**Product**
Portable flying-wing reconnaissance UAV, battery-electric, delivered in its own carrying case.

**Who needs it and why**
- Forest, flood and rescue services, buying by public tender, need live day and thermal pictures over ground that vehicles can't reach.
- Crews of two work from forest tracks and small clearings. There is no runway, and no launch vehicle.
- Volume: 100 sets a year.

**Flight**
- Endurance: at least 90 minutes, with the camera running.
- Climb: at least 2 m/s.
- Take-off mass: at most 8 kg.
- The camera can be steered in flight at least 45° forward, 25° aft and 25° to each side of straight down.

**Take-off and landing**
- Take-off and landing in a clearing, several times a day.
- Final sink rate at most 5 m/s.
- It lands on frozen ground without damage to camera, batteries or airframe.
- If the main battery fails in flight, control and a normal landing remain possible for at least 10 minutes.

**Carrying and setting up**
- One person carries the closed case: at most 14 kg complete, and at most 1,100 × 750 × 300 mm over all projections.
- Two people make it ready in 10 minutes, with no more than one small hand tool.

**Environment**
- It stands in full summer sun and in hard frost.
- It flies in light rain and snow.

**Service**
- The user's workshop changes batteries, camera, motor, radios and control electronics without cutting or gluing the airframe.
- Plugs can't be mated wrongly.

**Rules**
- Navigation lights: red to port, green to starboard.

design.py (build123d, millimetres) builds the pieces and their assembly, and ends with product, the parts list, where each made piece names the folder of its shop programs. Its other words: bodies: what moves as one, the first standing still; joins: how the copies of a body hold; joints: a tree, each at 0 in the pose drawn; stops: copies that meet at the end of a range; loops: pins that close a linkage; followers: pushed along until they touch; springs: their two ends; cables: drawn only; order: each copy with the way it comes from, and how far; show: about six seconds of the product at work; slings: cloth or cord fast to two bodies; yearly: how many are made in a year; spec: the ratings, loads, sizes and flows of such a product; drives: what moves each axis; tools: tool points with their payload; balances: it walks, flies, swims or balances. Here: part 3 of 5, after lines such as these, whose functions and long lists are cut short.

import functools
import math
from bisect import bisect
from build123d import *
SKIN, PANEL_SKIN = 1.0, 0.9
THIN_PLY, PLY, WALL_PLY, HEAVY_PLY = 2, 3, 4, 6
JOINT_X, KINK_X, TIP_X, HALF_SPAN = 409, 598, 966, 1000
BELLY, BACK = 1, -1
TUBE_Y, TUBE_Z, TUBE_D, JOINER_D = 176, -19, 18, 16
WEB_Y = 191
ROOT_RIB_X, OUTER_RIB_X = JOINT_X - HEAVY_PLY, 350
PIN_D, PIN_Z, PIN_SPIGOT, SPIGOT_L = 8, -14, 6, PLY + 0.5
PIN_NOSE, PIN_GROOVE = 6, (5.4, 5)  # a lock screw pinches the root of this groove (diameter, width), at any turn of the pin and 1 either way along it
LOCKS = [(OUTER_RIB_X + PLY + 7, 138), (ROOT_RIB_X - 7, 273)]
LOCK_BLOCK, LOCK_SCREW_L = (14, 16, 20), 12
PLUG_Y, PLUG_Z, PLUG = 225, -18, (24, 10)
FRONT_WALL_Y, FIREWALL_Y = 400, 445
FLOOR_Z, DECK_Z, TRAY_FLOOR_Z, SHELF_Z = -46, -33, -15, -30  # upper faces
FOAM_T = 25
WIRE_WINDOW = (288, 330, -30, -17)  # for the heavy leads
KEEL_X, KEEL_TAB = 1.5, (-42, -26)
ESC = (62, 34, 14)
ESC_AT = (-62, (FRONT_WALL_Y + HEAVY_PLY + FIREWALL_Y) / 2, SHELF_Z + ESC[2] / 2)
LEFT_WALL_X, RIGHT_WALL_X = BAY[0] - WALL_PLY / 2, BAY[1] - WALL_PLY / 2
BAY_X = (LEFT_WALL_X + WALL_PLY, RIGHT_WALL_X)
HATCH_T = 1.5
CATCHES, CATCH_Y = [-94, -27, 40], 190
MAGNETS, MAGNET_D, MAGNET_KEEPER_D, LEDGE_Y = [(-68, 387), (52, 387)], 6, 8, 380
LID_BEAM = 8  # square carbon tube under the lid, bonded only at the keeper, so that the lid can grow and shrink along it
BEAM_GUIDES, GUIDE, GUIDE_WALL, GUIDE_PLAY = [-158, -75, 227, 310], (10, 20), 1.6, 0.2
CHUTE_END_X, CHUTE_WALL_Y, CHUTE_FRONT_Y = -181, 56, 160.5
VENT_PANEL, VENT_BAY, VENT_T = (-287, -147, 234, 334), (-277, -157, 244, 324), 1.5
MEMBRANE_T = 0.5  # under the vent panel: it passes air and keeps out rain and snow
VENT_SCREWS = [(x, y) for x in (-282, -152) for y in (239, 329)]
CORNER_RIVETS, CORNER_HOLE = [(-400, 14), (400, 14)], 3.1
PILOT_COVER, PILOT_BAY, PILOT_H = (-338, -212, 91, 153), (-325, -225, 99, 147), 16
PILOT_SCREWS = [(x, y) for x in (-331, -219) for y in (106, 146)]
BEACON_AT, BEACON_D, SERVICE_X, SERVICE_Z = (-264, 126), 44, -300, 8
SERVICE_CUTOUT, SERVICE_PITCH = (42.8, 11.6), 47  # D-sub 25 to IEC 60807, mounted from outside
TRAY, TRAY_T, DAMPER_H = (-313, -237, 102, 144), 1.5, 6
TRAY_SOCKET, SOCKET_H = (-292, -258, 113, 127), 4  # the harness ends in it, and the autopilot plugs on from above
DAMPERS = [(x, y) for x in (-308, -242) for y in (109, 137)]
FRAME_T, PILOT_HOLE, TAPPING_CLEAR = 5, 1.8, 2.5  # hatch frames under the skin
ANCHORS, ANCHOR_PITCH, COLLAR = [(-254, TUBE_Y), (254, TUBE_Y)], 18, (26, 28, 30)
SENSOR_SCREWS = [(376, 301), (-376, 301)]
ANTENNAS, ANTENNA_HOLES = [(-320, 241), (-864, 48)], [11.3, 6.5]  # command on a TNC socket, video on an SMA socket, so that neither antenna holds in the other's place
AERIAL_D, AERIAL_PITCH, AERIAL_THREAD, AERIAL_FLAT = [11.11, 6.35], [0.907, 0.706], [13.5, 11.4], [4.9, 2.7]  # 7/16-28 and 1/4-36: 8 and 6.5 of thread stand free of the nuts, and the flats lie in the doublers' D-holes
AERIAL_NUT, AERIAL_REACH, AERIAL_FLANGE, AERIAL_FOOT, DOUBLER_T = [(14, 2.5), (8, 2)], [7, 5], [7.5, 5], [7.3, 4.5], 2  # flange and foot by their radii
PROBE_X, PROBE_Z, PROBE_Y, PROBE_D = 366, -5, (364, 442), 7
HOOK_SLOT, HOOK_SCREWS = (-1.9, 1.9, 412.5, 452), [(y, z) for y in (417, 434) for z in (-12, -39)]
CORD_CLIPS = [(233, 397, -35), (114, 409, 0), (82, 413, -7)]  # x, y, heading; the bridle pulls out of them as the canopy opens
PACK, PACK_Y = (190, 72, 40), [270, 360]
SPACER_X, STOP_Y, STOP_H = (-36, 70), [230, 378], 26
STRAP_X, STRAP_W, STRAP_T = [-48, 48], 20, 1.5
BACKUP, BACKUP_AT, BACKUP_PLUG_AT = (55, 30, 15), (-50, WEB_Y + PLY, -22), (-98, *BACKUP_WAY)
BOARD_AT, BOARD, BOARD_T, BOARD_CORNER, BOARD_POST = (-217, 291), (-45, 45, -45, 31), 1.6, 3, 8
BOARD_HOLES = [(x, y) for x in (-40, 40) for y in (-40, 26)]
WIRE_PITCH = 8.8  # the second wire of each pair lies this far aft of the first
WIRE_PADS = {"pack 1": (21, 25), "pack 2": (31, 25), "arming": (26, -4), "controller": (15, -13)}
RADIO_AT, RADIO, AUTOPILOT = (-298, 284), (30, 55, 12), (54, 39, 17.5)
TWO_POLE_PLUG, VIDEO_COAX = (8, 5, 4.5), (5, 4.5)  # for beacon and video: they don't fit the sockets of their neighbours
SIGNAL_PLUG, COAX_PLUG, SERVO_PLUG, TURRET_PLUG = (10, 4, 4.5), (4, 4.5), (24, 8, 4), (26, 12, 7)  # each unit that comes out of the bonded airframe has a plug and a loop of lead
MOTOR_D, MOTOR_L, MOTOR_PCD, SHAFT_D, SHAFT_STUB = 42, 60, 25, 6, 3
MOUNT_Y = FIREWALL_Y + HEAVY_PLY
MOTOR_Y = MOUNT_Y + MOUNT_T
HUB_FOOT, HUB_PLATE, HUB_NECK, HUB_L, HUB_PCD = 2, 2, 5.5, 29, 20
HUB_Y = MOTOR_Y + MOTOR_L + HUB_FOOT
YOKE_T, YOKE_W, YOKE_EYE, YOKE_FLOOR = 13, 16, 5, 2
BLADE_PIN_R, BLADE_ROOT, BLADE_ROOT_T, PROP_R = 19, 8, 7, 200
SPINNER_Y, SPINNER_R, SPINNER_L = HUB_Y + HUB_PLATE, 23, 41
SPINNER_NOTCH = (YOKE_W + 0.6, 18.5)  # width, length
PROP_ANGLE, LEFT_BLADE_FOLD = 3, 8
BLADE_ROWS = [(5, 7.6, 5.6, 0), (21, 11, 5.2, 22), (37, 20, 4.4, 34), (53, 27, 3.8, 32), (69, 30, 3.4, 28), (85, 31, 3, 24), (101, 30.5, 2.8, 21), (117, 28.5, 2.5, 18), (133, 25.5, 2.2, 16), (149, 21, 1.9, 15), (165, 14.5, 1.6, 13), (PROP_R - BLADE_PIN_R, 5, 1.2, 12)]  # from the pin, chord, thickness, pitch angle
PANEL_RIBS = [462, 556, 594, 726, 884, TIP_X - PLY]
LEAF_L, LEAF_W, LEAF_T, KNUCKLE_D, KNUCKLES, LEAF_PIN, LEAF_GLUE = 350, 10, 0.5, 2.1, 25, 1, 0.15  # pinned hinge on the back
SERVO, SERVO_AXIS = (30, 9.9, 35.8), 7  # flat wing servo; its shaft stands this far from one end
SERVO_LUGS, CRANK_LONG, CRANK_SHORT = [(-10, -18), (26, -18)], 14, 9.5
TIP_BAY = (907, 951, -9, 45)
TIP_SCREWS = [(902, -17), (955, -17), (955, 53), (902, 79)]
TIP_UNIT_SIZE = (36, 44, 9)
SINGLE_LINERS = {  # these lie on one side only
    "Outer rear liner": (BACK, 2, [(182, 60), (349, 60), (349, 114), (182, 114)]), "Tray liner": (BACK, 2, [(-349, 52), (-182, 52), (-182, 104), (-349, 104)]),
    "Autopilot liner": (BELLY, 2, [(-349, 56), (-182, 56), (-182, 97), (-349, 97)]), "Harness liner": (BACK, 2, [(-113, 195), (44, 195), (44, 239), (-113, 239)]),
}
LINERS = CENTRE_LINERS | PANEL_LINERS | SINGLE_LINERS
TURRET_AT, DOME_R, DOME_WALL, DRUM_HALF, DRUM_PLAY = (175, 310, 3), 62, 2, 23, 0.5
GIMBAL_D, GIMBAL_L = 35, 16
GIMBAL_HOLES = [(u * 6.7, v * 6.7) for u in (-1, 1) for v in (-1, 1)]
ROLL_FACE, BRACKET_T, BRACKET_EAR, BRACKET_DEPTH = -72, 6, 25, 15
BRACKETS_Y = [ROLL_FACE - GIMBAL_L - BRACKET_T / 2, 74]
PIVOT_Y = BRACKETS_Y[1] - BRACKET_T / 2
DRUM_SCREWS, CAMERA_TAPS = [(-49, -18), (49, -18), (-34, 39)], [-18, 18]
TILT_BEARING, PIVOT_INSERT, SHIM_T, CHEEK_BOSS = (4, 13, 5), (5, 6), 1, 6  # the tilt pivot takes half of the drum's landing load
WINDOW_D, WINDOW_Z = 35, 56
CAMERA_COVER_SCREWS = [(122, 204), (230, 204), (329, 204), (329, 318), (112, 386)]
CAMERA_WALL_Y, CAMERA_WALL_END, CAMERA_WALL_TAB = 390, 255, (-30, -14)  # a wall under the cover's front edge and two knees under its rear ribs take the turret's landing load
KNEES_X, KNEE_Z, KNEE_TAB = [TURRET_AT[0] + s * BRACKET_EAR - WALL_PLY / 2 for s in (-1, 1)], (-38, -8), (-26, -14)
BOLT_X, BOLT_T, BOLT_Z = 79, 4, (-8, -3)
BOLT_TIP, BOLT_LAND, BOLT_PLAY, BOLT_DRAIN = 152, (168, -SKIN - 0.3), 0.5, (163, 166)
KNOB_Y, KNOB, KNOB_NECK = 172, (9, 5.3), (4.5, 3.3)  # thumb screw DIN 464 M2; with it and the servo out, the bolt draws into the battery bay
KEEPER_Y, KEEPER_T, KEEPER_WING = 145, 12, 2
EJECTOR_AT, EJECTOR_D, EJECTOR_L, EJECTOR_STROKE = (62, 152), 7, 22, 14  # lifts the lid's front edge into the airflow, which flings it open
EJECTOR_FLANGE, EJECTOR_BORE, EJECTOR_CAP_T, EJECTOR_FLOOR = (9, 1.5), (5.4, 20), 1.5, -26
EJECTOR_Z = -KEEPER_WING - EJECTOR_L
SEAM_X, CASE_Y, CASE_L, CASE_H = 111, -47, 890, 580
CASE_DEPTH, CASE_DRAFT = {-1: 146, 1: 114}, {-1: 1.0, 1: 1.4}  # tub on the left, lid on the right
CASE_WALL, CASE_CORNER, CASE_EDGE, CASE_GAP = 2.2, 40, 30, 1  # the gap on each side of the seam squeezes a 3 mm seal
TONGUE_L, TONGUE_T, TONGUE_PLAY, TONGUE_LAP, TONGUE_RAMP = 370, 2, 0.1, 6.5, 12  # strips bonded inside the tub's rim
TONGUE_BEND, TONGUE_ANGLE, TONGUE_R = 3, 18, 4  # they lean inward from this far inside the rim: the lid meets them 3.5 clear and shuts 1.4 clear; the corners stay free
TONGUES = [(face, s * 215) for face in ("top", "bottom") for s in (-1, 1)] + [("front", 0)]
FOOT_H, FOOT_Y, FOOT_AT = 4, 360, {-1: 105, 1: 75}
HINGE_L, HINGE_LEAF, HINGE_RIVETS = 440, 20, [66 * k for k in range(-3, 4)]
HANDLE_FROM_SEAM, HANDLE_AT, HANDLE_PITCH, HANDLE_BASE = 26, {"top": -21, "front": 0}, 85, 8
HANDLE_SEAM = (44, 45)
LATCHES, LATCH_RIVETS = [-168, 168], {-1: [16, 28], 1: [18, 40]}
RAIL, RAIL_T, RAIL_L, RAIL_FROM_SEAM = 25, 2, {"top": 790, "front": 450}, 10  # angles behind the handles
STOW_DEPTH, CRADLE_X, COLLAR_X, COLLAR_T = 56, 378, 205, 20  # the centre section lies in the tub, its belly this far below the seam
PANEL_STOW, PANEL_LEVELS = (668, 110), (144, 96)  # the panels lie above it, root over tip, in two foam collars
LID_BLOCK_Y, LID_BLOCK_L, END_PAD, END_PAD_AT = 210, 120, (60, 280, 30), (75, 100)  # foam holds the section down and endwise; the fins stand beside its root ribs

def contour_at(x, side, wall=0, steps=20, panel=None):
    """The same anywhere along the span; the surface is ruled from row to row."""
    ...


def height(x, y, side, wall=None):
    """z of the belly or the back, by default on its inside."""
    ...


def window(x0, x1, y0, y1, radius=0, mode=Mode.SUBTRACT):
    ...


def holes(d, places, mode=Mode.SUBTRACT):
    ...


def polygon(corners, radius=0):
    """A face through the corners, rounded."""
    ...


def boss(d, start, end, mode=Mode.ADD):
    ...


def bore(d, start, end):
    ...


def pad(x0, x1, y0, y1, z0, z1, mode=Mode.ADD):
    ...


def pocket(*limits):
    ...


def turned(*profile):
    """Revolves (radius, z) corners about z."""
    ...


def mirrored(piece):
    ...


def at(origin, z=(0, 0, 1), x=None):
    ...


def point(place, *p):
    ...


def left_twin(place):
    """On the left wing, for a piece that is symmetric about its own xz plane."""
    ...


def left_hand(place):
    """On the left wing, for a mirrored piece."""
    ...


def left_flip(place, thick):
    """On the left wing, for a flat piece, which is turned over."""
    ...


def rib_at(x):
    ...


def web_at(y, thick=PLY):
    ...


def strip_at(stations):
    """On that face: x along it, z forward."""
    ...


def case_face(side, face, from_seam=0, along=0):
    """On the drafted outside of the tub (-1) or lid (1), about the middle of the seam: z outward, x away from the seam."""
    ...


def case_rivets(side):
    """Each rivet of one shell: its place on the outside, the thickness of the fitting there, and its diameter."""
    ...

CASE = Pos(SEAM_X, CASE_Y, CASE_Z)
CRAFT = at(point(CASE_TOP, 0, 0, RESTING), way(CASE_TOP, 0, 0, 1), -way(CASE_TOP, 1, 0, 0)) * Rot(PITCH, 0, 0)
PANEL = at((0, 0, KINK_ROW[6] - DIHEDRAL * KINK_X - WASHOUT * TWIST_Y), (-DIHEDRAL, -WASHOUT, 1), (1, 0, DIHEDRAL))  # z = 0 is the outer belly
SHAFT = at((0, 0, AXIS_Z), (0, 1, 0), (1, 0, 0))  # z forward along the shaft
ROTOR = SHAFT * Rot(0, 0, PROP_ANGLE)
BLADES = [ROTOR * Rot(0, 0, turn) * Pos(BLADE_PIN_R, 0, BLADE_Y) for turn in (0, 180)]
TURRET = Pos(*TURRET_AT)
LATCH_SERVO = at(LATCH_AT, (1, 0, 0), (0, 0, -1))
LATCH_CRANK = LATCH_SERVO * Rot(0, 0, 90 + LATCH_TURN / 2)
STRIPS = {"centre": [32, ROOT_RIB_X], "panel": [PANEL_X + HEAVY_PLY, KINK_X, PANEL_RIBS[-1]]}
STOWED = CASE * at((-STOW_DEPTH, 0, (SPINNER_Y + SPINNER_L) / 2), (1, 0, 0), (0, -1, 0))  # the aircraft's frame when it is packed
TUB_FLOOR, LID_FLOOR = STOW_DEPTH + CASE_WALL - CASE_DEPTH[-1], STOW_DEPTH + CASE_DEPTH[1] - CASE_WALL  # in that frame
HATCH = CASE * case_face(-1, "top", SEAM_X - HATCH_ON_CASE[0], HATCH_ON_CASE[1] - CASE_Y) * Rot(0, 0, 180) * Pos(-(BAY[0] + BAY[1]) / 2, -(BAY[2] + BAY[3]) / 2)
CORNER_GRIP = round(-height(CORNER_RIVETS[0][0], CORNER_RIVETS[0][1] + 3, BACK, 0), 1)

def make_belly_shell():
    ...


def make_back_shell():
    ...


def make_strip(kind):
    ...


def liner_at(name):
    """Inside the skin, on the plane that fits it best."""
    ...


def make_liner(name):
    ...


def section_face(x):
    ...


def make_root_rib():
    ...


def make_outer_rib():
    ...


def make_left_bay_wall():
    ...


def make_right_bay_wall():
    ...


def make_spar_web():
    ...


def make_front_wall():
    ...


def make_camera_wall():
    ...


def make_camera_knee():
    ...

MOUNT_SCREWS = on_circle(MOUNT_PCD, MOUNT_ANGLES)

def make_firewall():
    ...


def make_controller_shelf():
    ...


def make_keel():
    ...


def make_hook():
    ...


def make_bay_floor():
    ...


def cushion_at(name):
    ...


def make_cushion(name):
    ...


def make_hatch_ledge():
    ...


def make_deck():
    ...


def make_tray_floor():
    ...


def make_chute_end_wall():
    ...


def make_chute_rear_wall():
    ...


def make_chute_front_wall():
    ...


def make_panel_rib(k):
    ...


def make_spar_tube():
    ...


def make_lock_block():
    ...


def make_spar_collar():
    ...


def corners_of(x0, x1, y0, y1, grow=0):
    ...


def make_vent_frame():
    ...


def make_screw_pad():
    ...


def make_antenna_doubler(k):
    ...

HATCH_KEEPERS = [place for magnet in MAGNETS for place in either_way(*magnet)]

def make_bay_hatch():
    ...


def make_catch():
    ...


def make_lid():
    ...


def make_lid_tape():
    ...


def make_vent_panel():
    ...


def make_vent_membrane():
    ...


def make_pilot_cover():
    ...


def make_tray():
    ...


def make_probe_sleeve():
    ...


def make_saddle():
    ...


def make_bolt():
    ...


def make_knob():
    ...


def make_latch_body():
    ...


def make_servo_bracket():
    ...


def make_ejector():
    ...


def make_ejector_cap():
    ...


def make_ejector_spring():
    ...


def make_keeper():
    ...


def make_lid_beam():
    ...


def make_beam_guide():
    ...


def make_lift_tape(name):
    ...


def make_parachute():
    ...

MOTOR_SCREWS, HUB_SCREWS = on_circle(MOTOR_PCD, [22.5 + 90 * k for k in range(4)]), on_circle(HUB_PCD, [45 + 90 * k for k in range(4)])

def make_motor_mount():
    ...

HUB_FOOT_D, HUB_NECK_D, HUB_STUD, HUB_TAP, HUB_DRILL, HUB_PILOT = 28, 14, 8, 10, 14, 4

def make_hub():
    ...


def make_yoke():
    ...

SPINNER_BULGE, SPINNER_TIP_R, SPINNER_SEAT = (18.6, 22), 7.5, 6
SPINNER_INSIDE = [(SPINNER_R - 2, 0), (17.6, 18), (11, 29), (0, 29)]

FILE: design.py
def make_spinner():
    with BuildPart() as spinner:
        with BuildSketch(Plane.XZ):
            with BuildLine():
                ThreePointArc((SPINNER_R, 0), SPINNER_BULGE, (SPINNER_TIP_R, SPINNER_L))
                Polyline((SPINNER_TIP_R, SPINNER_L), (0, SPINNER_L), *SPINNER_INSIDE[::-1], (SPINNER_R, 0))
            make_face()
        revolve(axis=Axis.Z)
        bore(3.4, (0, 0, 0), (0, 0, SPINNER_L))
        bore(6, (0, 0, SPINNER_L - SPINNER_SEAT), (0, 0, SPINNER_L))
        pocket(-30, 30, -SPINNER_NOTCH[0] / 2, SPINNER_NOTCH[0] / 2, 0, SPINNER_NOTCH[1])
    return spinner.part


def make_blade():
    with BuildPart() as blade:  # own origin on the pin, x along the blade, z forward; 8 mm root, 3 mm pin
        sections = []
        for x, chord, thick, pitch in BLADE_ROWS:
            front, rear, back, face = (Vector(x, u * (chord / 2 - 0.1), v * (thick - 0.2)).rotate(Axis.X, pitch) for u, v in ((1, 0), (-1, 0), (0, 0.6), (0, -0.4)))
            sections.append(Wire([Edge.make_spline([front, back, rear]), Edge.make_spline([rear, face, front])]))
        add(Solid.make_loft(sections))
        boss(BLADE_ROOT_T, (0, -BLADE_ROOT / 2, 0), (0, BLADE_ROOT / 2, 0))
        pad(0, 8, -BLADE_ROOT / 2, BLADE_ROOT / 2, -BLADE_ROOT_T / 2, BLADE_ROOT_T / 2)
        pad(-5.6, 0, -2, 2, 0, 2.5)  # the heel stops it against the yoke
        bore(3.1, (0, -5, 0), (0, 5, 0))
    return blade.part


# ---------------------------------------------------------------- case
def case_body(side, wall=0, past=0):
    """A drafted tub; with a wall, the room inside it."""
    inward, depth = wall - past * math.tan(math.radians(CASE_DRAFT[side])), CASE_DEPTH[side] - wall
    with BuildPart() as body:
        with BuildSketch(Plane.YZ.offset(side * (CASE_GAP - past))):
            RectangleRounded(CASE_L - 2 * inward, CASE_H - 2 * inward, CASE_CORNER - inward)
        extrude(amount=side * (depth - CASE_GAP + past), taper=CASE_DRAFT[side])
        fillet(body.edges().group_by(Axis.X)[0 if side < 0 else -1], CASE_EDGE - wall)
    return body.part


def case_shell(side):
    with BuildPart() as shell:
        add(case_body(side))
        add(case_body(side, CASE_WALL, 5), mode=Mode.SUBTRACT)
        for place, _, d in case_rivets(side):
            bore(d + 0.1, point(place, 0, 0, 1), point(place, 0, 0, -5))
    return shell.part


def make_case_tub():
    return case_shell(-1)


def make_case_lid():
    return case_shell(1)


def rim(inward, wide):
    """A band round the seam, this far inside the case's outline."""
    with BuildSketch(Plane.YZ) as band:
        for by, mode in ((inward, Mode.ADD), (inward + wide, Mode.SUBTRACT)):
            RectangleRounded(CASE_L - 2 * by, CASE_H - 2 * by, CASE_CORNER - by, mode=mode)
    return band.sketch


def make_case_tongue():
    with BuildPart() as tongue:  # bent hot; z = 0 lies on the tub's wall, and x points to the lid
        with BuildSketch(Plane.XZ.offset(-TONGUE_L / 2)):
            with BuildLine() as line:
                lap = Line((-TONGUE_LAP, 0), (0, 0))
                bend = JernArc(lap @ 1, (1, 0), TONGUE_R + TONGUE_T, TONGUE_ANGLE)
                PolarLine(bend @ 1, TONGUE_RAMP, TONGUE_ANGLE)
                offset(line.line, TONGUE_T, side=Side.LEFT)
            make_face()
        extrude(amount=TONGUE_L)
    return tongue.part


def make_case_seal():
    with BuildPart() as seal:
        extrude(rim(0, CASE_WALL), amount=1.5 * CASE_GAP, both=True)
    return seal.part


STOW_SPAN = (-2, SPINNER_Y + SPINNER_L + 2)  # the foam's length, in the frame of the packed aircraft
CRADLE_REAR, CRADLE_TOP, COLLAR_LEG, COLLAR_GRIP = 60, 14, 60, (468, 538, 48, 142)  # the trailing edge lies free; a hand lifts each collar by its window


def make_tub_cradle():
    bed, front = contour_at(CRADLE_X + FOAM_T / 2, BACK), STOW_SPAN[1]
    with BuildPart() as cradle:  # the centre section's back lies on two of these
        with BuildSketch() as outline:
            add(polygon([(CRADLE_REAR, TUB_FLOOR), (front, TUB_FLOOR), (front, TUB_FLOOR + CASE_EDGE + 10), (bed[0][0] + 2 * FOAM_T, CRADLE_TOP), (CRADLE_REAR, CRADLE_TOP)]))
            fillet(outline.vertices().group_by(Axis.Y)[0].sort_by(Axis.X)[-1], CASE_EDGE)
            add(section_face(CRADLE_X + FOAM_T / 2), mode=Mode.SUBTRACT)
            add(polygon([bed[-1], bed[0], (bed[0][0], CRADLE_TOP), (0, CRADLE_TOP)]), mode=Mode.SUBTRACT)
        extrude(amount=FOAM_T)
    return cradle.part


def make_panel_collar(s):
    """At the right (1) or left (-1) of the packed centre section. It stands on the tub's floor and on the top rail.."""
    (rear, front), face = STOW_SPAN, STOW_DEPTH - CASE_GAP - RAIL_FROM_SEAM - RAIL + RAIL_T + 0.5
    with BuildPart() as collar:
        with BuildSketch():
            window(rear, front, TUB_FLOOR, LID_FLOOR - 0.5, CASE_EDGE, Mode.ADD)
            window(rear, front - COLLAR_LEG, TUB_FLOOR, face)
            window(*COLLAR_GRIP, 12)
            if s > 0:
                holes(2 * DOME_R - 4, [TURRET_AT[1:]])
            for way_round, level in zip((1, -1), PANEL_LEVELS):
                add(section_face(PANEL_STOW[0] - way_round * s * (COLLAR_X + COLLAR_T / 2)).moved(Pos(PANEL_STOW[1], level)), mode=Mode.SUBTRACT)
        extrude(amount=COLLAR_T)
    return collar.part


def rail_rivets(face):
    """Holes of one angle, in the frame of that face of the tub."""
    frame = case_face(-1, face).inverse()
    places = [(point(frame, *place.position), d) for place, _, d in case_rivets(-1)]
    return [(p.X, p.Y, d + 0.1) for p, d in places if abs(p.Z) < 0.01]


def rail(face):
    near, far, half = RAIL_FROM_SEAM, RAIL_FROM_SEAM + RAIL, RAIL_L[face] / 2
    with BuildPart() as angle:  # z = 0 lies against the wall
        pad(near, far, -half, half, -RAIL, 0)
        pocket(near, far - RAIL_T, -half, half, -RAIL, -RAIL_T)
        for x, y, d in rail_rivets(face):
            bore(d, (x, y, 0), (x, y, -RAIL_T))
    return angle.part


def make_top_rail():
    return rail("top")


def make_front_rail():
    return rail("front")


def make_power_board():
    with BuildPart() as board:
        with BuildSketch():
            window(*BOARD, BOARD_CORNER, Mode.ADD)
            holes(3.2, BOARD_HOLES)
            holes(2.9, [(x, y - k * WIRE_PITCH) for x, y in WIRE_PADS.values() for k in (0, 1)])
        extrude(amount=BOARD_T)
    return board.part


# ---------------------------------------------------------------- bought pieces
def make_hinge_leaf(side):
    """Piano hinge, in the frame of the shell's rear face; the tub's leaf carries the pin."""
    axis = point(case_face(side, "rear").inverse(), 0, -CASE_L / 2 - 2.2, 0)
    along = lambda z: point(case_face(side, "rear").inverse(), *case_face(side, "rear", 0, z).position).Y
    with BuildPart() as leaf:
        pad(2, HINGE_LEAF, -HINGE_L / 2, HINGE_L / 2, 0, 1)
        for k in range(side > 0, 20, 2):
            y0, y1 = sorted(along(-HINGE_L / 2 + HINGE_L / 20 * (k + f)) for f in (0.01, 0.99))
            boss(4.2, (axis.X, y0, axis.Z), (axis.X, y1, axis.Z))
            pad(0, 3, y0, y1, 0, 1)
        boss(2.1 if side > 0 else 2, (axis.X, -HINGE_L / 2, axis.Z), (axis.X, HINGE_L / 2, axis.Z), Mode.SUBTRACT if side > 0 else Mode.ADD)
        for z in HINGE_RIVETS:
            bore(4.1, (12, along(z + 6 * side), 0), (12, along(z + 6 * side), 1))
    return leaf.part


def make_elevon_leaf(pinned):
    """Continuous hinge; its own y is the pin, which the wing's leaf carries."""
    r, pitch = KNUCKLE_D / 2, LEAF_L / KNUCKLES
    with BuildPart() as leaf:
        pad(r + 0.25, LEAF_W, -LEAF_L / 2, LEAF_L / 2, -r, LEAF_T - r)
        for k in range(not pinned, KNUCKLES, 2):
            y0, y1 = pitch * k - LEAF_L / 2 + 0.05, pitch * (k + 1) - LEAF_L / 2 - 0.05
            boss(KNUCKLE_D, (0, y0, 0), (0, y1, 0))
            pad(0, r + 0.5, y0, y1, -r, LEAF_T - r)
        boss(LEAF_PIN + 0.04 * (not pinned), (0, -LEAF_L / 2, 0), (0, LEAF_L / 2, 0), Mode.ADD if pinned else Mode.SUBTRACT)
    return leaf.part


def make_case_latch():
    with BuildPart() as latch:  # toggle latch, shut: base, lever and loop
        pad(8, 50, -9, 9, 0, 1)
        extrude(Plane.XZ.offset(-11) * polygon([(6, 0), (52, 0), (52, 3), (40, 11), (6, 13)], 1.5), amount=22)
        pocket(5, 47, -9.5, 9.5, 1, 14)
        pad(24, 34, -10, 10, 9, 11)
        for s in (-1, 1):
            boss(3, (26, s * 12, 7), (-11 - 2 * CASE_GAP, s * 12, 5))
        boss(3, (-10 - 2 * CASE_GAP, -13.5, 5), (-10 - 2 * CASE_GAP, 13.5, 5))
        for x in LATCH_RIVETS[1]:
            bore(3.1, (x, 0, 0), (x, 0, 1))
    return latch.part


def make_latch_keeper():
    with BuildPart() as keeper:
        extrude(polygon(corners_of(5, 34, -8, 8), 3), amount=1)
        pad(6.5, 8.3, -5, 5, 0, 9)
        pad(6.5, 11.5, -5, 5, 7.4, 9)
        for x in LATCH_RIVETS[-1]:
            bore(3.1, (x, 0, 0), (x, 0, 1))
    return keeper.part


def make_handle():
    with BuildPart() as handle:
        with BuildSketch(Plane.YZ.offset(-12)) as loop:
            window(-66, 66, 0, 72, mode=Mode.ADD)
            fillet(loop.vertices().group_by(Axis.Y)[-1], 52)
            fillet(loop.vertices().group_by(Axis.Y)[0], 12)
            with BuildSketch(mode=Mode.SUBTRACT) as eye:
                window(-51, 51, HANDLE_BASE, 55, mode=Mode.ADD)
                fillet(eye.vertices().group_by(Axis.Y)[-1], 37)
                fillet(eye.vertices().group_by(Axis.Y)[0], 3.5)
        extrude(amount=24)
        fillet([e for x in (0, -1) for e in handle.faces().sort_by(Axis.X)[x].outer_wire().edges()], 5)
        with BuildPart(mode=Mode.SUBTRACT):  # a seam round each leg, where the grip begins
            pad(-13, 13, -70, 70, *HANDLE_SEAM)
            for s in (-1, 1):
                pocket(-11.2, 11.2, s * 50 - 9, s * 50 + 9, *HANDLE_SEAM)
        for s in (-1, 1):
            bore(4.1, (0, s * HANDLE_PITCH / 2, 0), (0, s * HANDLE_PITCH / 2, HANDLE_BASE))
    return handle.part


def make_motor_stator():
    with BuildPart() as stator:  # z = 0 is its rear face: four M3 on a 25 circle
        add(turned((SHAFT_D / 2 + 0.05, 0), (18, 0), (18, 8), (17, 8), (17, MOTOR_L - 7), (SHAFT_D / 2 + 0.05, MOTOR_L - 7)))
        for x, y in MOTOR_SCREWS:
            bore(3, (x, y, 0), (x, y, 6))
    return stator.part


def make_motor_rotor():
    r, bell, end = SHAFT_D / 2, MOTOR_D / 2, MOTOR_L + SHAFT_STUB
    with BuildPart() as rotor:  # four M3 on a 20 circle in its bell
        add(turned((0, 0), (r, 0), (r, MOTOR_L - 6.9), (17.4, MOTOR_L - 6.9), (17.4, 8.6), (bell, 8.6), (bell, MOTOR_L - 5), (HUB_FOOT_D / 2, MOTOR_L), (r, MOTOR_L), (r, end - 0.3), (r - 0.3, end), (0, end)))
        for x, y in HUB_SCREWS:
            bore(3, (x, y, MOTOR_L), (x, y, MOTOR_L - 6))
    return rotor.part


def make_gimbal_half(rotor):
    face, inward = (GIMBAL_L, -1) if rotor else (0, 1)
    with BuildPart() as half:  # four M2.5 on a 19 circle, hollow shaft
        r = GIMBAL_D / 2
        add(turned((3, 1), (4, 1), (4, 11), (15, 11), (15, 5.5), (r, 5.5), (r, GIMBAL_L), (3, GIMBAL_L)) if rotor else turned((4.05, 0), (r, 0), (r, 5), (14.7, 5), (14.7, 10.9), (4.05, 10.9)))
        for x, y in GIMBAL_HOLES:
            bore(2.5, (x, y, face), (x, y, face + 4 * inward))
    return half.part


def make_camera():
    with BuildPart() as camera:
        pad(-DRUM_HALF + 6, 16, -22, 22, -36, 30)
        boss(WINDOW_D - 5, (0, 0, 30), (0, 0, 55))
        for z in CAMERA_TAPS:
            bore(3, (-DRUM_HALF + 6, 0, z), (-DRUM_HALF + 12, 0, z))
    return camera.part


def make_servo():
    long, thick, high = SERVO
    with BuildPart() as servo:  # own z is its shaft
        pad(-SERVO_AXIS, long - SERVO_AXIS, -thick / 2, thick / 2, -high, 0)
        bore(5.1, (0, 0, 0), (0, 0, -8))
        for x, z in SERVO_LUGS:
            pad(x - 3, x + 3, -1, 1, z - 4, z + 4)
            bore(2.4, (x, -1, z), (x, 1, z))
    return servo.part


def make_servo_crank(long, hole):
    with BuildPart() as crank:
        with BuildSketch(Plane.XY.offset(2)):
            Circle(3.8)
            with Locations((0, long / 2)):
                SlotCenterToCenter(long, 5, rotation=90)
            holes(hole, [(0, long)])
        extrude(amount=2)
        boss(7, (0, 0, 0.1), (0, 0, 2))
        boss(5, (0, 0, -7.9), (0, 0, 1))
    return crank.part


def make_link_ball():
    with BuildPart() as ball:
        Sphere(2.4)
        boss(3.2, (0, 0, -2.5), (0, 0, 2.5))
        bore(2.1, (0, 0, -3), (0, 0, 3))
    return ball.part

def make_rod_end():
    with BuildPart() as end:
        Cylinder(3.7, 2.4)
        boss(4.4, (3.4, 0, 0), (15, 0, 0))
        Sphere(2.44, mode=Mode.SUBTRACT)
        bore(2.5, (6, 0, 0), (15, 0, 0))
    return end.part


def make_box(long, wide, high, radius=2):
    """A bought unit in a plain housing, standing on z = 0."""
    with BuildPart() as box:
        Box(long, wide, high, align=(Align.CENTER, Align.CENTER, Align.MIN))
        fillet(box.edges().filter_by(Axis.Z), radius)
    return box.part


def make_speed_controller():
    with BuildPart() as unit:
        Box(*ESC)
    return unit.part


def make_sensor():
    with BuildPart() as sensor:
        pad(-14, 8, -12, 12, -12, 0)
        bore(3, (0, 0, 0), (0, 0, -7))
    return sensor.part


def make_pack():
    with BuildPart() as pack:
        Box(*PACK)
        fillet(pack.edges().filter_by(Axis.X), 3)
    return pack.part


def make_strap():
    with BuildPart() as strap:
        with BuildSketch(Plane.YZ.offset(-STRAP_W / 2)):
            add(polygon(corners_of(-PACK[1] / 2, PACK[1] / 2, -PLY, PACK[2], STRAP_T), STRAP_T))
            window(-PACK[1] / 2, PACK[1] / 2, -PLY, PACK[2])
        extrude(amount=STRAP_W)
    return strap.part


def make_grommet():
    y0, y1, z0, z1 = WIRE_WINDOW
    with BuildPart() as grommet:
        for grow, start, length in ((0, 0, WALL_PLY), (1.5, WALL_PLY, 1)):
            with BuildSketch(Plane.XY.offset(start)):
                window(y0 - grow, y1 + grow, z0 - grow, z1 + grow, 6 + grow, Mode.ADD)
                window(y0 + 1, y1 - 1, z0 + 1, z1 - 1, 5)
            extrude(amount=length)
    return grommet.part


def make_power_plug(half=8):
    with BuildPart() as plug:  # mated
        extrude(Plane.YZ * polygon([(-half, -4), (half, -4), (half, 1.5), (half - 2.5, 4), (-half, 4)]), amount=12, both=True)
    return plug.part


def make_arming_plug():
    with BuildPart() as plug:  # mated; three poles in a triangle
        extrude(Plane.YZ * polygon([(-10.5, -4), (10.5, -4), (0, 13)], 4), amount=12, both=True)
    return plug.part


def make_autopilot_socket():
    with BuildPart() as socket:
        extrude(polygon(corners_of(*TRAY_SOCKET), 2), amount=-SOCKET_H)
    return socket.part


def make_cord_clip():
    with BuildPart() as clip:
        add(make_box(8, 7, 0.8, 1))
        boss(5, (-2, 0, 2.5), (2, 0, 2.5))
        bore(3, (-2, 0, 2.5), (2, 0, 2.5))
        pocket(-2, 2, -1.2, 1.2, 2.5, 6)
    return clip.part


def make_wing_socket():
    with BuildPart() as socket:
        pad(-12, 0, -PLUG[0] / 2, PLUG[0] / 2, -PLUG[1] / 2, PLUG[1] / 2)
        pocket(-6, 0, -10.1, 10.1, -3.1, 3.1)
    return socket.part


def make_wing_plug():
    with BuildPart() as plug:
        pad(0, 12, -PLUG[0] / 2, PLUG[0] / 2, -PLUG[1] / 2, PLUG[1] / 2)
        pad(-5.5, 0, -10, 10, -3, 3)
    return plug.part


def make_service_socket():
    with BuildPart() as socket:  # D-sub 25, posts 47 apart; z outward
        add(make_box(53, 12.4, 0.8, 1.5))
        extrude(polygon([(-18, -4), (18, -4), (19.2, 4), (-19.2, 4)], 2), amount=6)
        pad(-20.65, 20.65, -5.35, 5.35, -5, 0)
        for s in (-1, 1):
            x = s * SERVICE_PITCH / 2
            boss(5, (x, 0, 0), (x, 0, 5))
            boss(3, (x, 0, -4), (x, 0, 0))
    return socket.part


def make_antenna_socket(k):
    d, end, flange = AERIAL_D[k], AERIAL_THREAD[k], AERIAL_FLANGE[k]
    with BuildPart() as socket:  # z = 0 bears on the doubler
        add(turned((0, -11), (3, -11), (3, -2), (flange, -2), (flange, 0), (d / 2, 0), (d / 2, end), (0, end)))
        pocket(AERIAL_FLAT[k], d, -d, d, 0, end)
    return socket.part


def make_antenna(k, length):
    r, reach, foot = AERIAL_D[k] / 2, AERIAL_REACH[k], AERIAL_FOOT[k]
    return turned((r, 0), (foot, 0), (foot, reach + 2), (5.5, reach + 3), (5.5, 38), (4.8, 40), (4.8, length - 14), (5.3, length - 13), (5.3, length - 2), (4, length), (0, length), (0, reach), (r, reach))


def make_probe():
    length = PROBE_Y[1] - PROBE_Y[0]
    return turned((1, 0), (PROBE_D / 2, 0), (PROBE_D / 2, length - 4), (2.8, length - 1.5), (1.5, length), (1, length))


def make_disc(d, high, hole=0):
    return turned((hole / 2, 0), (d / 2, 0), (d / 2, high), (hole / 2, high))


def make_insert(d, length):
    return turned((d / 2, 0), (d / 2 + 0.5, 0), (d / 2 + 0.5, -length), (d / 2, -length))


def make_dowel(d, length):
    r, lead = d / 2, d / 10
    return turned((0, 0), (r - lead, 0), (r, lead), (r, length - lead), (r - lead, length), (0, length))


def make_nut(d, flats, high):
    with BuildPart() as nut:
        with BuildSketch():
            RegularPolygon(flats / 2, 6, major_radius=False)
            Circle(d / 2, mode=Mode.SUBTRACT)
        extrude(amount=high)
    return nut.part


def make_screw(d, length, head, high, domed=False):
    top = [(head / 2, high * 0.2), (head * 0.4, high * 0.7), (head * 0.25, high)] if domed else [(head / 2, high)]
    with BuildPart() as screw:
        add(turned((0, -length), (d * 0.38, -length), (d / 2, -length + d * 0.12), (d / 2, 0), (head / 2, 0), *top, (0, high)))
        with BuildSketch(Plane.XY.offset(high)):
            RegularPolygon(d * 0.33, 6)
        extrude(amount=-high / 2, mode=Mode.SUBTRACT)
    return screw.part


def make_tapping_screw(length):
    return turned((0, -length), (0.2, -length), (1.1, -length + 1.76), (1.1, 0), (2.1, 0), (2.1, 1.06), (1.4, 1.83), (0, 1.83))


def make_countersunk_screw(length):
    return turned((0, -length), (1.2, -length), (1.5, -length + 0.3), (1.5, -1.86), (3.36, 0), (0, 0))


def make_rivet(d, grip):
    head, high = 0.875 * d, 0.6 * d
    return turned((0, high), (head * 0.6, high * 0.75), (head, 0), (d / 2, 0), (d / 2, -grip), (head, -grip), (head * 0.6, -grip - high * 0.75), (0, -grip - high))


# ---------------------------------------------------------------- assembly
def both(place, mirror=left_twin):
    """Right, then left."""
    return [CRAFT * place, CRAFT * mirror(place)]


def both_flat(place, thick):
    return [CRAFT * place, CRAFT * left_flip(place, thick)]


def on_belly(places, z):
    return [CRAFT * Pos(x, y, z) for x, y in places]


def on_panels(places, z):
    return [CRAFT * mirror(PANEL * Pos(x, y, z)) for mirror in (lambda p: p, left_twin) for x, y in places]


def clip_at(x, y, turn):
    """On the outside of the belly, where it curves."""
    a, b, c = (Vector(u, v, height(u, v, BELLY, 0)) for u, v in ((x, y), (x + 1, y), (x, y + 1)))
    return at(a, (b - a).cross(c - a), b - a) * Rot(0, 0, turn)


def hand(place, left):
    return left_twin(place) if left else place


LUG_SCREWS = [at((x, -1, z), (0, -1, 0)) for x, z in SERVO_LUGS]
ANTENNA_PLACES = [CRAFT * Pos(*ANTENNAS[0], 0), CRAFT * left_twin(PANEL * Pos(-ANTENNAS[1][0], ANTENNAS[1][1], 0))]
ANTENNA_INSIDES = [place * Pos(0, 0, -skin) for place, skin in zip(ANTENNA_PLACES, (SKIN, PANEL_SKIN))]
ANTENNA_SOCKETS = [place * Pos(0, 0, -DOUBLER_T) for place in ANTENNA_INSIDES]
ANTENNA_SEATS = [place * Pos(0, 0, end - reach) for place, end, reach in zip(ANTENNA_SOCKETS, AERIAL_THREAD, AERIAL_REACH)]
TIP_UNIT = PANEL * Pos((TIP_BAY[0] + TIP_BAY[1]) / 2, (TIP_BAY[2] + TIP_BAY[3]) / 2, -TIP_UNIT_SIZE[2])
TIP_PLUG, VIDEO_PLUG, AERIAL_PLUG = (TIP_UNIT * at((x, TIP_UNIT_SIZE[1] / 2, 2.5), (0, 1, 0), (1, 0, 0)) for x in (-8, 4, 11))  # z points out of the unit
RADIO_PLUG, RADIO_COAX = (at((RADIO_AT[0] + x, RADIO_AT[1] + RADIO[1] / 2, DECK_Z + z), (0, 1, 0), (1, 0, 0)) for x, z in ((6, 8), (-8, 5)))
PILOT = Pos((TRAY[0] + TRAY[1]) / 2, (TRAY[2] + TRAY[3]) / 2, TRAY_FLOOR_Z + DAMPER_H + TRAY_T)
BEACON_PLUG, SERVICE_PLUG = (PILOT * at((s * AUTOPILOT[0] / 2, -10, 8), (s, 0, 0), (0, 1, 0)) for s in (1, -1))
ELEVON_PLUG, LATCH_PLUG, CAMERA_PLUG = PANEL * Pos(646, 94, -12), Pos(-5, 212, -26), Pos(262, 240, -26)
BRACKET_PLACES = [TURRET * at((0, y + BRACKET_T / 2, 0), (0, -1, 0), (1, 0, 0)) for y in BRACKETS_Y]
ROLL_PIVOT, TILT_PIVOT = TURRET * at((0, PIVOT_Y, 0), (0, 1, 0)), TURRET * at((-DRUM_HALF - SHIM_T, 0, 0), (-1, 0, 0))
BOARD_Z = DECK_Z + BOARD_POST
BOARD_SCREWS = [(BOARD_AT[0] + x, BOARD_AT[1] + y) for x, y in BOARD_HOLES]
TRAY_Z = TRAY_FLOOR_Z + DAMPER_H
PACK_X = BAY_X[1] - PACK[0] / 2
PLUGS = [Pos(-72, 258, 24) * Rot(0, 0, 17), Pos(-80, 322, 16) * Rot(0, 0, -14), Pos(-164, 268, 5.6) * Rot(0, 0, 6)]  # two for the packs, one for arming
ESC_PLUG, MOTOR_PLUG = (Pos(x, y, SHELF_Z + ESC[2] + 4) for x, y in ((-48, 414), (-78, 433)))  # they lie on the controller, within a finger's reach from the bay
MOTOR = SHAFT * Pos(0, 0, MOTOR_Y)
RIVETS = {(side, held, d): [CASE * place * Pos(0, 0, held) for place, *size in case_rivets(side) if size == [held, d]] for side in (-1, 1) for held, d in ((1, 4), (1, 3), (HANDLE_BASE, 4))}

if __name__ == "__main__":
    panel_ribs = [make_panel_rib(k) for k in range(len(PANEL_RIBS))]
    short_tapping, long_tapping = make_tapping_screw(6.5), make_tapping_screw(9.5)
    button = lambda length: make_screw(3, length, 5.7, 1.65, True)
    cap = lambda d, length: make_screw(d, length, {2: 3.8, 2.5: 4.5, 3: 5.5, 4: 7}[d], d)
    copies = lambda piece, places: [place * piece for place in places]
    liners = lambda name: copies(make_liner(name), both_flat(liner_at(name), LINERS[name][1])[:1 if name in SINGLE_LINERS else 2])
    signal_plug, coax_plug = make_box(*SIGNAL_PLUG, 0.5), make_disc(*COAX_PLUG)
    assembly = Compound(children=[
        CASE * make_case_tub(),  # Case tub-1
        CASE * make_case_lid(),  # Case lid-1
        CASE * case_face(-1, "rear") * make_hinge_leaf(-1),  # Hinge pin leaf-1
        CASE * case_face(1, "rear") * make_hinge_leaf(1),  # Hinge leaf-1
        *copies(make_case_latch(), [CASE * case_face(1, "front", 0, z) for z in LATCHES]),  # Case latch
        *copies(make_latch_keeper(), [CASE * case_face(-1, "front", 0, z) for z in LATCHES]),  # Latch keeper
        *copies(make_handle(), [CASE * case_face(-1, face, HANDLE_FROM_SEAM, u) for face, u in HANDLE_AT.items()]),  # Handle
        CASE * case_face(-1, "top") * Pos(0, 0, -CASE_WALL) * make_top_rail(),  # Top rail-1
        CASE * case_face(-1, "front") * Pos(0, 0, -CASE_WALL) * make_front_rail(),  # Front rail-1
        *copies(make_case_tongue(), [CASE * case_face(-1, face, TONGUE_BEND, u) * at((0, 0, -CASE_WALL - TONGUE_PLAY), (0, 0, -1), (-1, 0, 0)) for face, u in TONGUES]),  # Case tongue
        CASE * make_case_seal(),  # Case seal-1
        *copies(make_tub_cradle(), [STOWED * rib_at(x) for x in (CRADLE_X, -CRADLE_X - FOAM_T)]),  # Tub cradle
        STOWED * rib_at(COLLAR_X) * make_panel_collar(1),  # Rear collar-1
        STOWED * rib_at(-COLLAR_X - COLLAR_T) * make_panel_collar(-1),  # Front collar-1
        *copies(make_box(FOAM_T, LID_BLOCK_L, LID_FLOOR), [STOWED * Pos(s * (CRADLE_X + FOAM_T / 2), LID_BLOCK_Y, 0) for s in (1, -1)]),  # Lid block
        *copies(make_box(*END_PAD), [CASE * case_face(-1, face, *END_PAD_AT) * Pos(0, 0, -CASE_WALL - END_PAD[2]) for face in ("front", "rear")]),  # End pad
        *copies(make_rivet(4, CASE_WALL + 1), RIVETS[-1, 1, 4] + RIVETS[1, 1, 4]),  # Hinge rivet
        *copies(make_rivet(3, CASE_WALL + 1), RIVETS[1, 1, 3]),  # Latch rivet
        *copies(make_rivet(3, CASE_WALL + 1 + RAIL_T), RIVETS[-1, 1, 3]),  # Keeper rivet
        *copies(make_rivet(4, CASE_WALL + HANDLE_BASE + RAIL_T), RIVETS[-1, HANDLE_BASE, 4]),  # Handle rivet
        *copies(turned((0, 0), (10, 0), (8.4, -FOOT_H), (0, -FOOT_H)), [CASE * case_face(s, "bottom", FOOT_AT[s], y) * Rot(180, 0, 0) for s in (-1, 1) for y in (-FOOT_Y, FOOT_Y)]),  # Foot
        HATCH * make_bay_hatch(),  # Bay hatch-1
        *copies(make_disc(MAGNET_KEEPER_D, HATCH_T), [HATCH * Pos(*p) for p in HATCH_KEEPERS]),  # Hatch keeper
        CRAFT * make_belly_shell(),  # Belly shell-1
        CRAFT * make_back_shell(),  # Back shell-1
        *copies(make_rivet(3, CORNER_GRIP), on_belly(CORNER_RIVETS, 0)),  # Corner rivet
        CRAFT * strip_at(STRIPS["centre"]) * make_strip("centre"),  # Right centre strip-1
        CRAFT * left_hand(strip_at(STRIPS["centre"])) * mirrored(make_strip("centre")),  # Left centre strip-1
        *copies(make_root_rib(), both_flat(rib_at(ROOT_RIB_X), HEAVY_PLY)),  # Root rib
        *copies(make_outer_rib(), both_flat(rib_at(OUTER_RIB_X), PLY)),  # Outer rib
        CRAFT * rib_at(LEFT_WALL_X) * make_left_bay_wall(),  # Left bay wall-1
        CRAFT * rib_at(RIGHT_WALL_X) * make_right_bay_wall(),  # Right bay wall-1
        CRAFT * web_at(WEB_Y) * make_spar_web(),  # Spar web-1
        CRAFT * web_at(FRONT_WALL_Y, HEAVY_PLY) * make_front_wall(),  # Front wall-1
        CRAFT * web_at(FIREWALL_Y, HEAVY_PLY) * make_firewall(),  # Firewall-1
        CRAFT * web_at(CAMERA_WALL_Y) * make_camera_wall(),  # Camera wall-1
        *copies(make_camera_knee(), [CRAFT * rib_at(x) for x in KNEES_X]),  # Camera knee
        CRAFT * Pos(0, 0, SHELF_Z - PLY) * make_controller_shelf(),  # Controller shelf-1
        CRAFT * rib_at(KEEL_X) * make_keel(),  # Keel-1
        CRAFT * rib_at(-KEEL_X) * make_hook(),  # Launch hook-1
        *copies(cap(4, 16), [CRAFT * at((KEEL_X + HEAVY_PLY + 0.8, y, z), (1, 0, 0)) for y, z in HOOK_SCREWS]),  # Hook screw
        *copies(make_disc(9, 0.8, 4.3), [CRAFT * at((KEEL_X + HEAVY_PLY, y, z), (1, 0, 0)) for y, z in HOOK_SCREWS]),  # Hook washer
        *copies(make_nut(4, 7, 5), [CRAFT * at((-KEEL_X, y, z), (-1, 0, 0)) for y, z in HOOK_SCREWS]),  # Hook nut
        CRAFT * Pos(0, 0, FLOOR_Z - PLY) * make_bay_floor(),  # Bay floor-1
        *copies(make_cushion("Landing cushion"), both_flat(cushion_at("Landing cushion"), FOAM_T)),  # Landing cushion
        *copies(make_cushion("Outer landing cushion"), both_flat(cushion_at("Outer landing cushion"), FOAM_T)),  # Outer landing cushion
        CRAFT * cushion_at("Left wall cushion") * make_cushion("Left wall cushion"),  # Left wall cushion-1
        CRAFT * cushion_at("Right wall cushion") * make_cushion("Right wall cushion"),  # Right wall cushion-1
        *liners("Inner rear liner"),  # Inner rear liner
        *liners("Inner front liner"),  # Inner front liner
        *liners("Outer rear liner"),  # Outer rear liner
        *liners("Tray liner"),  # Tray liner
        *liners("Outer front liner"),  # Outer front liner
        *liners("Side liner"),  # Side liner
        *liners("Harness liner"),  # Harness liner
        *liners("Autopilot liner"),  # Autopilot liner
        CRAFT * rib_at(LEFT_WALL_X) * make_grommet(),  # Grommet-1
        CRAFT * Pos(0, 0, -SKIN - PLY) * make_hatch_ledge(),  # Hatch ledge-1
        *copies(make_disc(MAGNET_D, PLY), on_belly(MAGNETS, -SKIN - PLY)),  # Hatch magnet
        CRAFT * Pos(0, 0, DECK_Z - PLY) * make_deck(),  # Equipment deck-1
        CRAFT * Pos(0, 0, TRAY_FLOOR_Z - PLY) * make_tray_floor(),  # Tray floor-1
        CRAFT * rib_at(CHUTE_END_X) * make_chute_end_wall(),  # Chute end wall-1
        CRAFT * web_at(CHUTE_WALL_Y) * make_chute_rear_wall(),  # Chute rear wall-1
        CRAFT * web_at(CHUTE_FRONT_Y, THIN_PLY) * make_chute_front_wall(),  # Chute front wall-1
        CRAFT * at((0, TUBE_Y, TUBE_Z), (1, 0, 0)) * make_spar_tube(),  # Spar tube-1
        *copies(make_spar_collar(), on_belly(ANCHORS, -SKIN)),  # Spar collar
        *copies(make_saddle(), on_belly(ANCHORS, 0)),  # Bridle saddle
        *copies(button(8), on_belly([(x + s * ANCHOR_PITCH / 2, y) for x, y in ANCHORS for s in (-1, 1)], 1.2)),  # Saddle screw
        *copies(make_lock_block(), on_belly([(s * x, y) for s in (1, -1) for x, y in LOCKS], -SKIN)),  # Lock block
        *copies(button(LOCK_SCREW_L), on_belly([(s * x, y) for s in (1, -1) for x, y in LOCKS], PIN_Z + PIN_GROOVE[0] / 2 + LOCK_SCREW_L)),  # Lock screw
        *copies(make_wing_socket(), both(Pos(JOINT_X, PLUG_Y, PLUG_Z))),  # Wing socket
        *copies(make_catch(), on_belly([(x, CATCH_Y) for x in CATCHES], 0)),  # Hatch catch
        *copies(make_cord_clip(), [CRAFT * clip_at(*clip) for clip in CORD_CLIPS]),  # Cord clip
        CRAFT * Pos(0, 0, -SKIN - FRAME_T) * make_vent_frame(),  # Vent frame-1
        *copies(make_screw_pad(), on_belly(CAMERA_COVER_SCREWS + PILOT_SCREWS, -SKIN - FRAME_T) + on_panels(TIP_SCREWS, -PANEL_SKIN - FRAME_T)),  # Screw pad
        CRAFT * make_vent_panel(),  # Vent panel-1
        CRAFT * Pos(0, 0, -MEMBRANE_T) * make_vent_membrane(),  # Vent membrane-1
        *copies(long_tapping, on_belly(VENT_SCREWS, VENT_T)),  # Vent screw
        CRAFT * make_pilot_cover(),  # Autopilot cover-1
        *copies(long_tapping, on_belly(PILOT_SCREWS, 1.5)),  # Autopilot screw
        CRAFT * Pos(*BEACON_AT, PILOT_H) * turned((0, 0), (BEACON_D / 2, 0), (BEACON_D / 2, 1.2), (18, 1.6), (17, 0.8), (15, 2), (0, 2.6)),  # Beacon-1
        CRAFT * at((SERVICE_X, PILOT_COVER[2], SERVICE_Z), (0, -1, 0), (1, 0, 0)) * make_service_socket(),  # Service socket-1
        *copies(turned((0, 0), (4, 0), (4, 1.5), (3, 3), (4, 4.5), (4, DAMPER_H), (1.5, DAMPER_H), (1.5, DAMPER_H + TRAY_T), (0, DAMPER_H + TRAY_T)), on_belly(DAMPERS, TRAY_FLOOR_Z)),  # Damper
        CRAFT * Pos(0, 0, TRAY_Z) * make_tray(),  # Autopilot tray-1
        CRAFT * PILOT * make_box(*AUTOPILOT),  # Autopilot-1
        CRAFT * Pos(0, 0, PILOT.position.Z) * make_autopilot_socket(),  # Autopilot socket-1
        CRAFT * BEACON_PLUG * make_box(*TWO_POLE_PLUG, 0.5),  # Beacon plug-1
        *copies(signal_plug, [CRAFT * p for p in (SERVICE_PLUG, RADIO_PLUG, TIP_PLUG, left_twin(TIP_PLUG))]),  # Signal plug
        *copies(coax_plug, [CRAFT * p for p in (RADIO_COAX, left_twin(AERIAL_PLUG))]),  # Coax plug
        CRAFT * left_twin(VIDEO_PLUG) * make_disc(*VIDEO_COAX),  # Video plug-1
        *copies(make_box(*SERVO_PLUG, 0.5), [p * Pos(0, 0, -SERVO_PLUG[2] / 2) for p in (*both(ELEVON_PLUG), CRAFT * LATCH_PLUG)]),  # Servo plug
        CRAFT * CAMERA_PLUG * Pos(0, 0, -TURRET_PLUG[2] / 2) * make_box(*TURRET_PLUG),  # Turret plug-1
        *copies(make_nut(3, 5.5, BOARD_POST), on_belly(BOARD_SCREWS, DECK_Z)),  # Board post
        *copies(button(6), [CRAFT * at((x, y, DECK_Z - PLY), (0, 0, -1)) for x, y in BOARD_SCREWS]),  # Post screw
        CRAFT * Pos(*BOARD_AT, BOARD_Z) * make_power_board(),  # Power board-1
        *copies(button(6), on_belly(BOARD_SCREWS, BOARD_Z + BOARD_T)),  # Board screw
        CRAFT * Pos(*RADIO_AT, DECK_Z) * make_box(*RADIO),  # Command radio-1
        CRAFT * at(BACKUP_AT, (0, 1, 0), (1, 0, 0)) * make_box(*BACKUP),  # Backup battery-1
        CRAFT * Pos(*BACKUP_PLUG_AT) * Pos(0, 0, -2) * make_box(20, 6.5, 4, 0.5),  # Backup plug-1
        CRAFT * Pos(*ESC_AT) * make_speed_controller(),  # Speed controller-1
        CRAFT * ESC_PLUG * make_power_plug(),  # Controller plug-1
        CRAFT * MOTOR_PLUG * make_power_plug(9.5),  # Motor plug-1
        CRAFT * Pos(*SENSOR_SCREWS[0], -SKIN) * make_sensor(),  # Airspeed sensor-1
        CRAFT * left_twin(Pos(*SENSOR_SCREWS[0], -SKIN)) * make_sensor(),  # Air data sensor-1
        *copies(button(6), on_belly(SENSOR_SCREWS, 0)),  # Sensor screw
        CRAFT * make_probe_sleeve(),  # Probe sleeve-1
        CRAFT * at((PROBE_X, PROBE_Y[0], PROBE_Z), (0, 1, 0)) * make_probe(),  # Airspeed probe-1
        ANTENNA_SOCKETS[0] * make_antenna_doubler(0),  # Command doubler-1
        ANTENNA_SOCKETS[1] * make_antenna_doubler(1),  # Video doubler-1
        ANTENNA_SOCKETS[0] * make_antenna_socket(0),  # Command socket-1
        ANTENNA_SOCKETS[1] * make_antenna_socket(1),  # Video socket-1
        ANTENNA_PLACES[0] * make_nut(AERIAL_D[0], *AERIAL_NUT[0]),  # Command nut-1
        ANTENNA_PLACES[1] * make_nut(AERIAL_D[1], *AERIAL_NUT[1]),  # Video nut-1
        ANTENNA_SEATS[0] * make_antenna(0, 116),  # Command antenna-1
        ANTENNA_SEATS[1] * make_antenna(1, 155),  # Video antenna-1
        *copies(make_pack(), on_belly([(PACK_X, y) for y in PACK_Y], FLOOR_Z + PACK[2] / 2)),  # Battery pack
        *copies(make_strap(), on_belly([(x, y) for y in PACK_Y for x in STRAP_X], FLOOR_Z)),  # Pack strap
        CRAFT * Pos(sum(SPACER_X) / 2, sum(PACK_Y) / 2, FLOOR_Z) * make_box(SPACER_X[1] - SPACER_X[0], PACK_Y[1] - PACK_Y[0] - PACK[1], 36),  # Pack spacer-1
        *copies(make_box(BAY_X[1] - BAY_X[0] - PACK[0], 34, STOP_H, 4), on_belly([((BAY_X[0] + BAY_X[1] - PACK[0]) / 2, y) for y in STOP_Y], FLOOR_Z + PACK[2] - STOP_H)),  # Pack stop
        *copies(make_power_plug(), [CRAFT * p for p in PLUGS[:2]]),  # Power plug
        CRAFT * PLUGS[2] * make_arming_plug(),  # Arming plug-1
        CRAFT * make_latch_body(),  # Latch body-1
        CRAFT * Pos(*EJECTOR_AT, EJECTOR_Z) * make_ejector(),  # Ejector-1
        CRAFT * Pos(*EJECTOR_AT, EJECTOR_FLOOR) * make_ejector_spring(),  # Ejector spring-1
        CRAFT * Pos(*EJECTOR_AT, EJECTOR_FLOOR - EJECTOR_CAP_T) * make_ejector_cap(),  # Ejector cap-1
        CRAFT * make_servo_bracket(),  # Servo bracket-1
        CRAFT * rib_at(BOLT_X - BOLT_T / 2) * make_bolt(),  # Latch bolt-1
        CRAFT * Pos(BOLT_X, KNOB_Y, BOLT_LAND[1]) * make_knob(),  # Latch knob-1
        CRAFT * LATCH_SERVO * make_servo(),  # Latch servo-1
        CRAFT * LATCH_CRANK * make_servo_crank(CRANK_SHORT, 2.05),  # Latch crank-1
        CRAFT * LATCH_CRANK * at((0, CRANK_SHORT, 2), (0, 0, 1)) * turned((0, 0), (1, 0), (1, 6.8), (0.8, 7), (0, 7)),  # Crank pin-1
        *copies(short_tapping, [CRAFT * LATCH_SERVO * at((x, 1, z), (0, 1, 0)) for x, z in SERVO_LUGS]),  # Latch screw
        CRAFT * make_parachute(),  # Parachute-1
        CRAFT * make_lid(),  # Parachute lid-1
        CRAFT * Pos(BOLT_X, KEEPER_Y, 0) * make_keeper(),  # Lid keeper-1
        CRAFT * make_lid_beam(),  # Lid beam-1
        *copies(make_beam_guide(), on_belly([(x, KEEPER_Y - LID_BEAM / 2) for x in BEAM_GUIDES], 0)),  # Beam guide
        CRAFT * make_lift_tape("Left lift tape"),  # Left lift tape-1
        CRAFT * make_lift_tape("Right lift tape"),  # Right lift tape-1
        CRAFT * make_lid_tape(),  # Lid tape-1
        CRAFT * SHAFT * Pos(0, 0, MOUNT_Y) * make_motor_mount(),  # Motor mount-1
        *copies(make_disc(9, 0.8, 4.3), [CRAFT * SHAFT * at((x, y, FIREWALL_Y), (0, 0, -1)) for x, y in MOUNT_SCREWS]),  # Mount washer
        *copies(cap(4, 12), [CRAFT * SHAFT * at((x, y, FIREWALL_Y - 0.8), (0, 0, -1)) for x, y in MOUNT_SCREWS]),  # Mount screw
        CRAFT * MOTOR * make_motor_stator(),  # Motor stator-1
        CRAFT * ROTOR * Pos(0, 0, MOTOR_Y) * make_motor_rotor(),  # Motor rotor-1
        *copies(make_countersunk_screw(10), [CRAFT * SHAFT * at((x, y, MOUNT_Y), (0, 0, -1)) for x, y in MOTOR_SCREWS]),  # Motor screw
        CRAFT * ROTOR * Pos(0, 0, HUB_Y) * make_hub(),  # Propeller hub-1
        *copies(cap(3, 8), [CRAFT * ROTOR * Pos(x, y, SPINNER_Y) for x, y in HUB_SCREWS]),  # Hub screw
        CRAFT * ROTOR * Pos(0, 0, HUB_Y + HUB_NECK) * make_yoke(),  # Blade yoke-1
        CRAFT * ROTOR * Pos(0, 0, HUB_Y + HUB_NECK + YOKE_T) * make_nut(8, 13, 9.2),  # Propeller nut-1
        *copies(make_blade(), [CRAFT * BLADES[0], CRAFT * BLADES[1] * Rot(0, LEFT_BLADE_FOLD, 0)]),  # Blade
        *copies(make_disc(3, YOKE_W), [CRAFT * p * at((0, -YOKE_W / 2, 0), (0, 1, 0)) for p in BLADES]),  # Blade pin
        CRAFT * ROTOR * Pos(0, 0, SPINNER_Y) * make_spinner(),  # Spinner-1
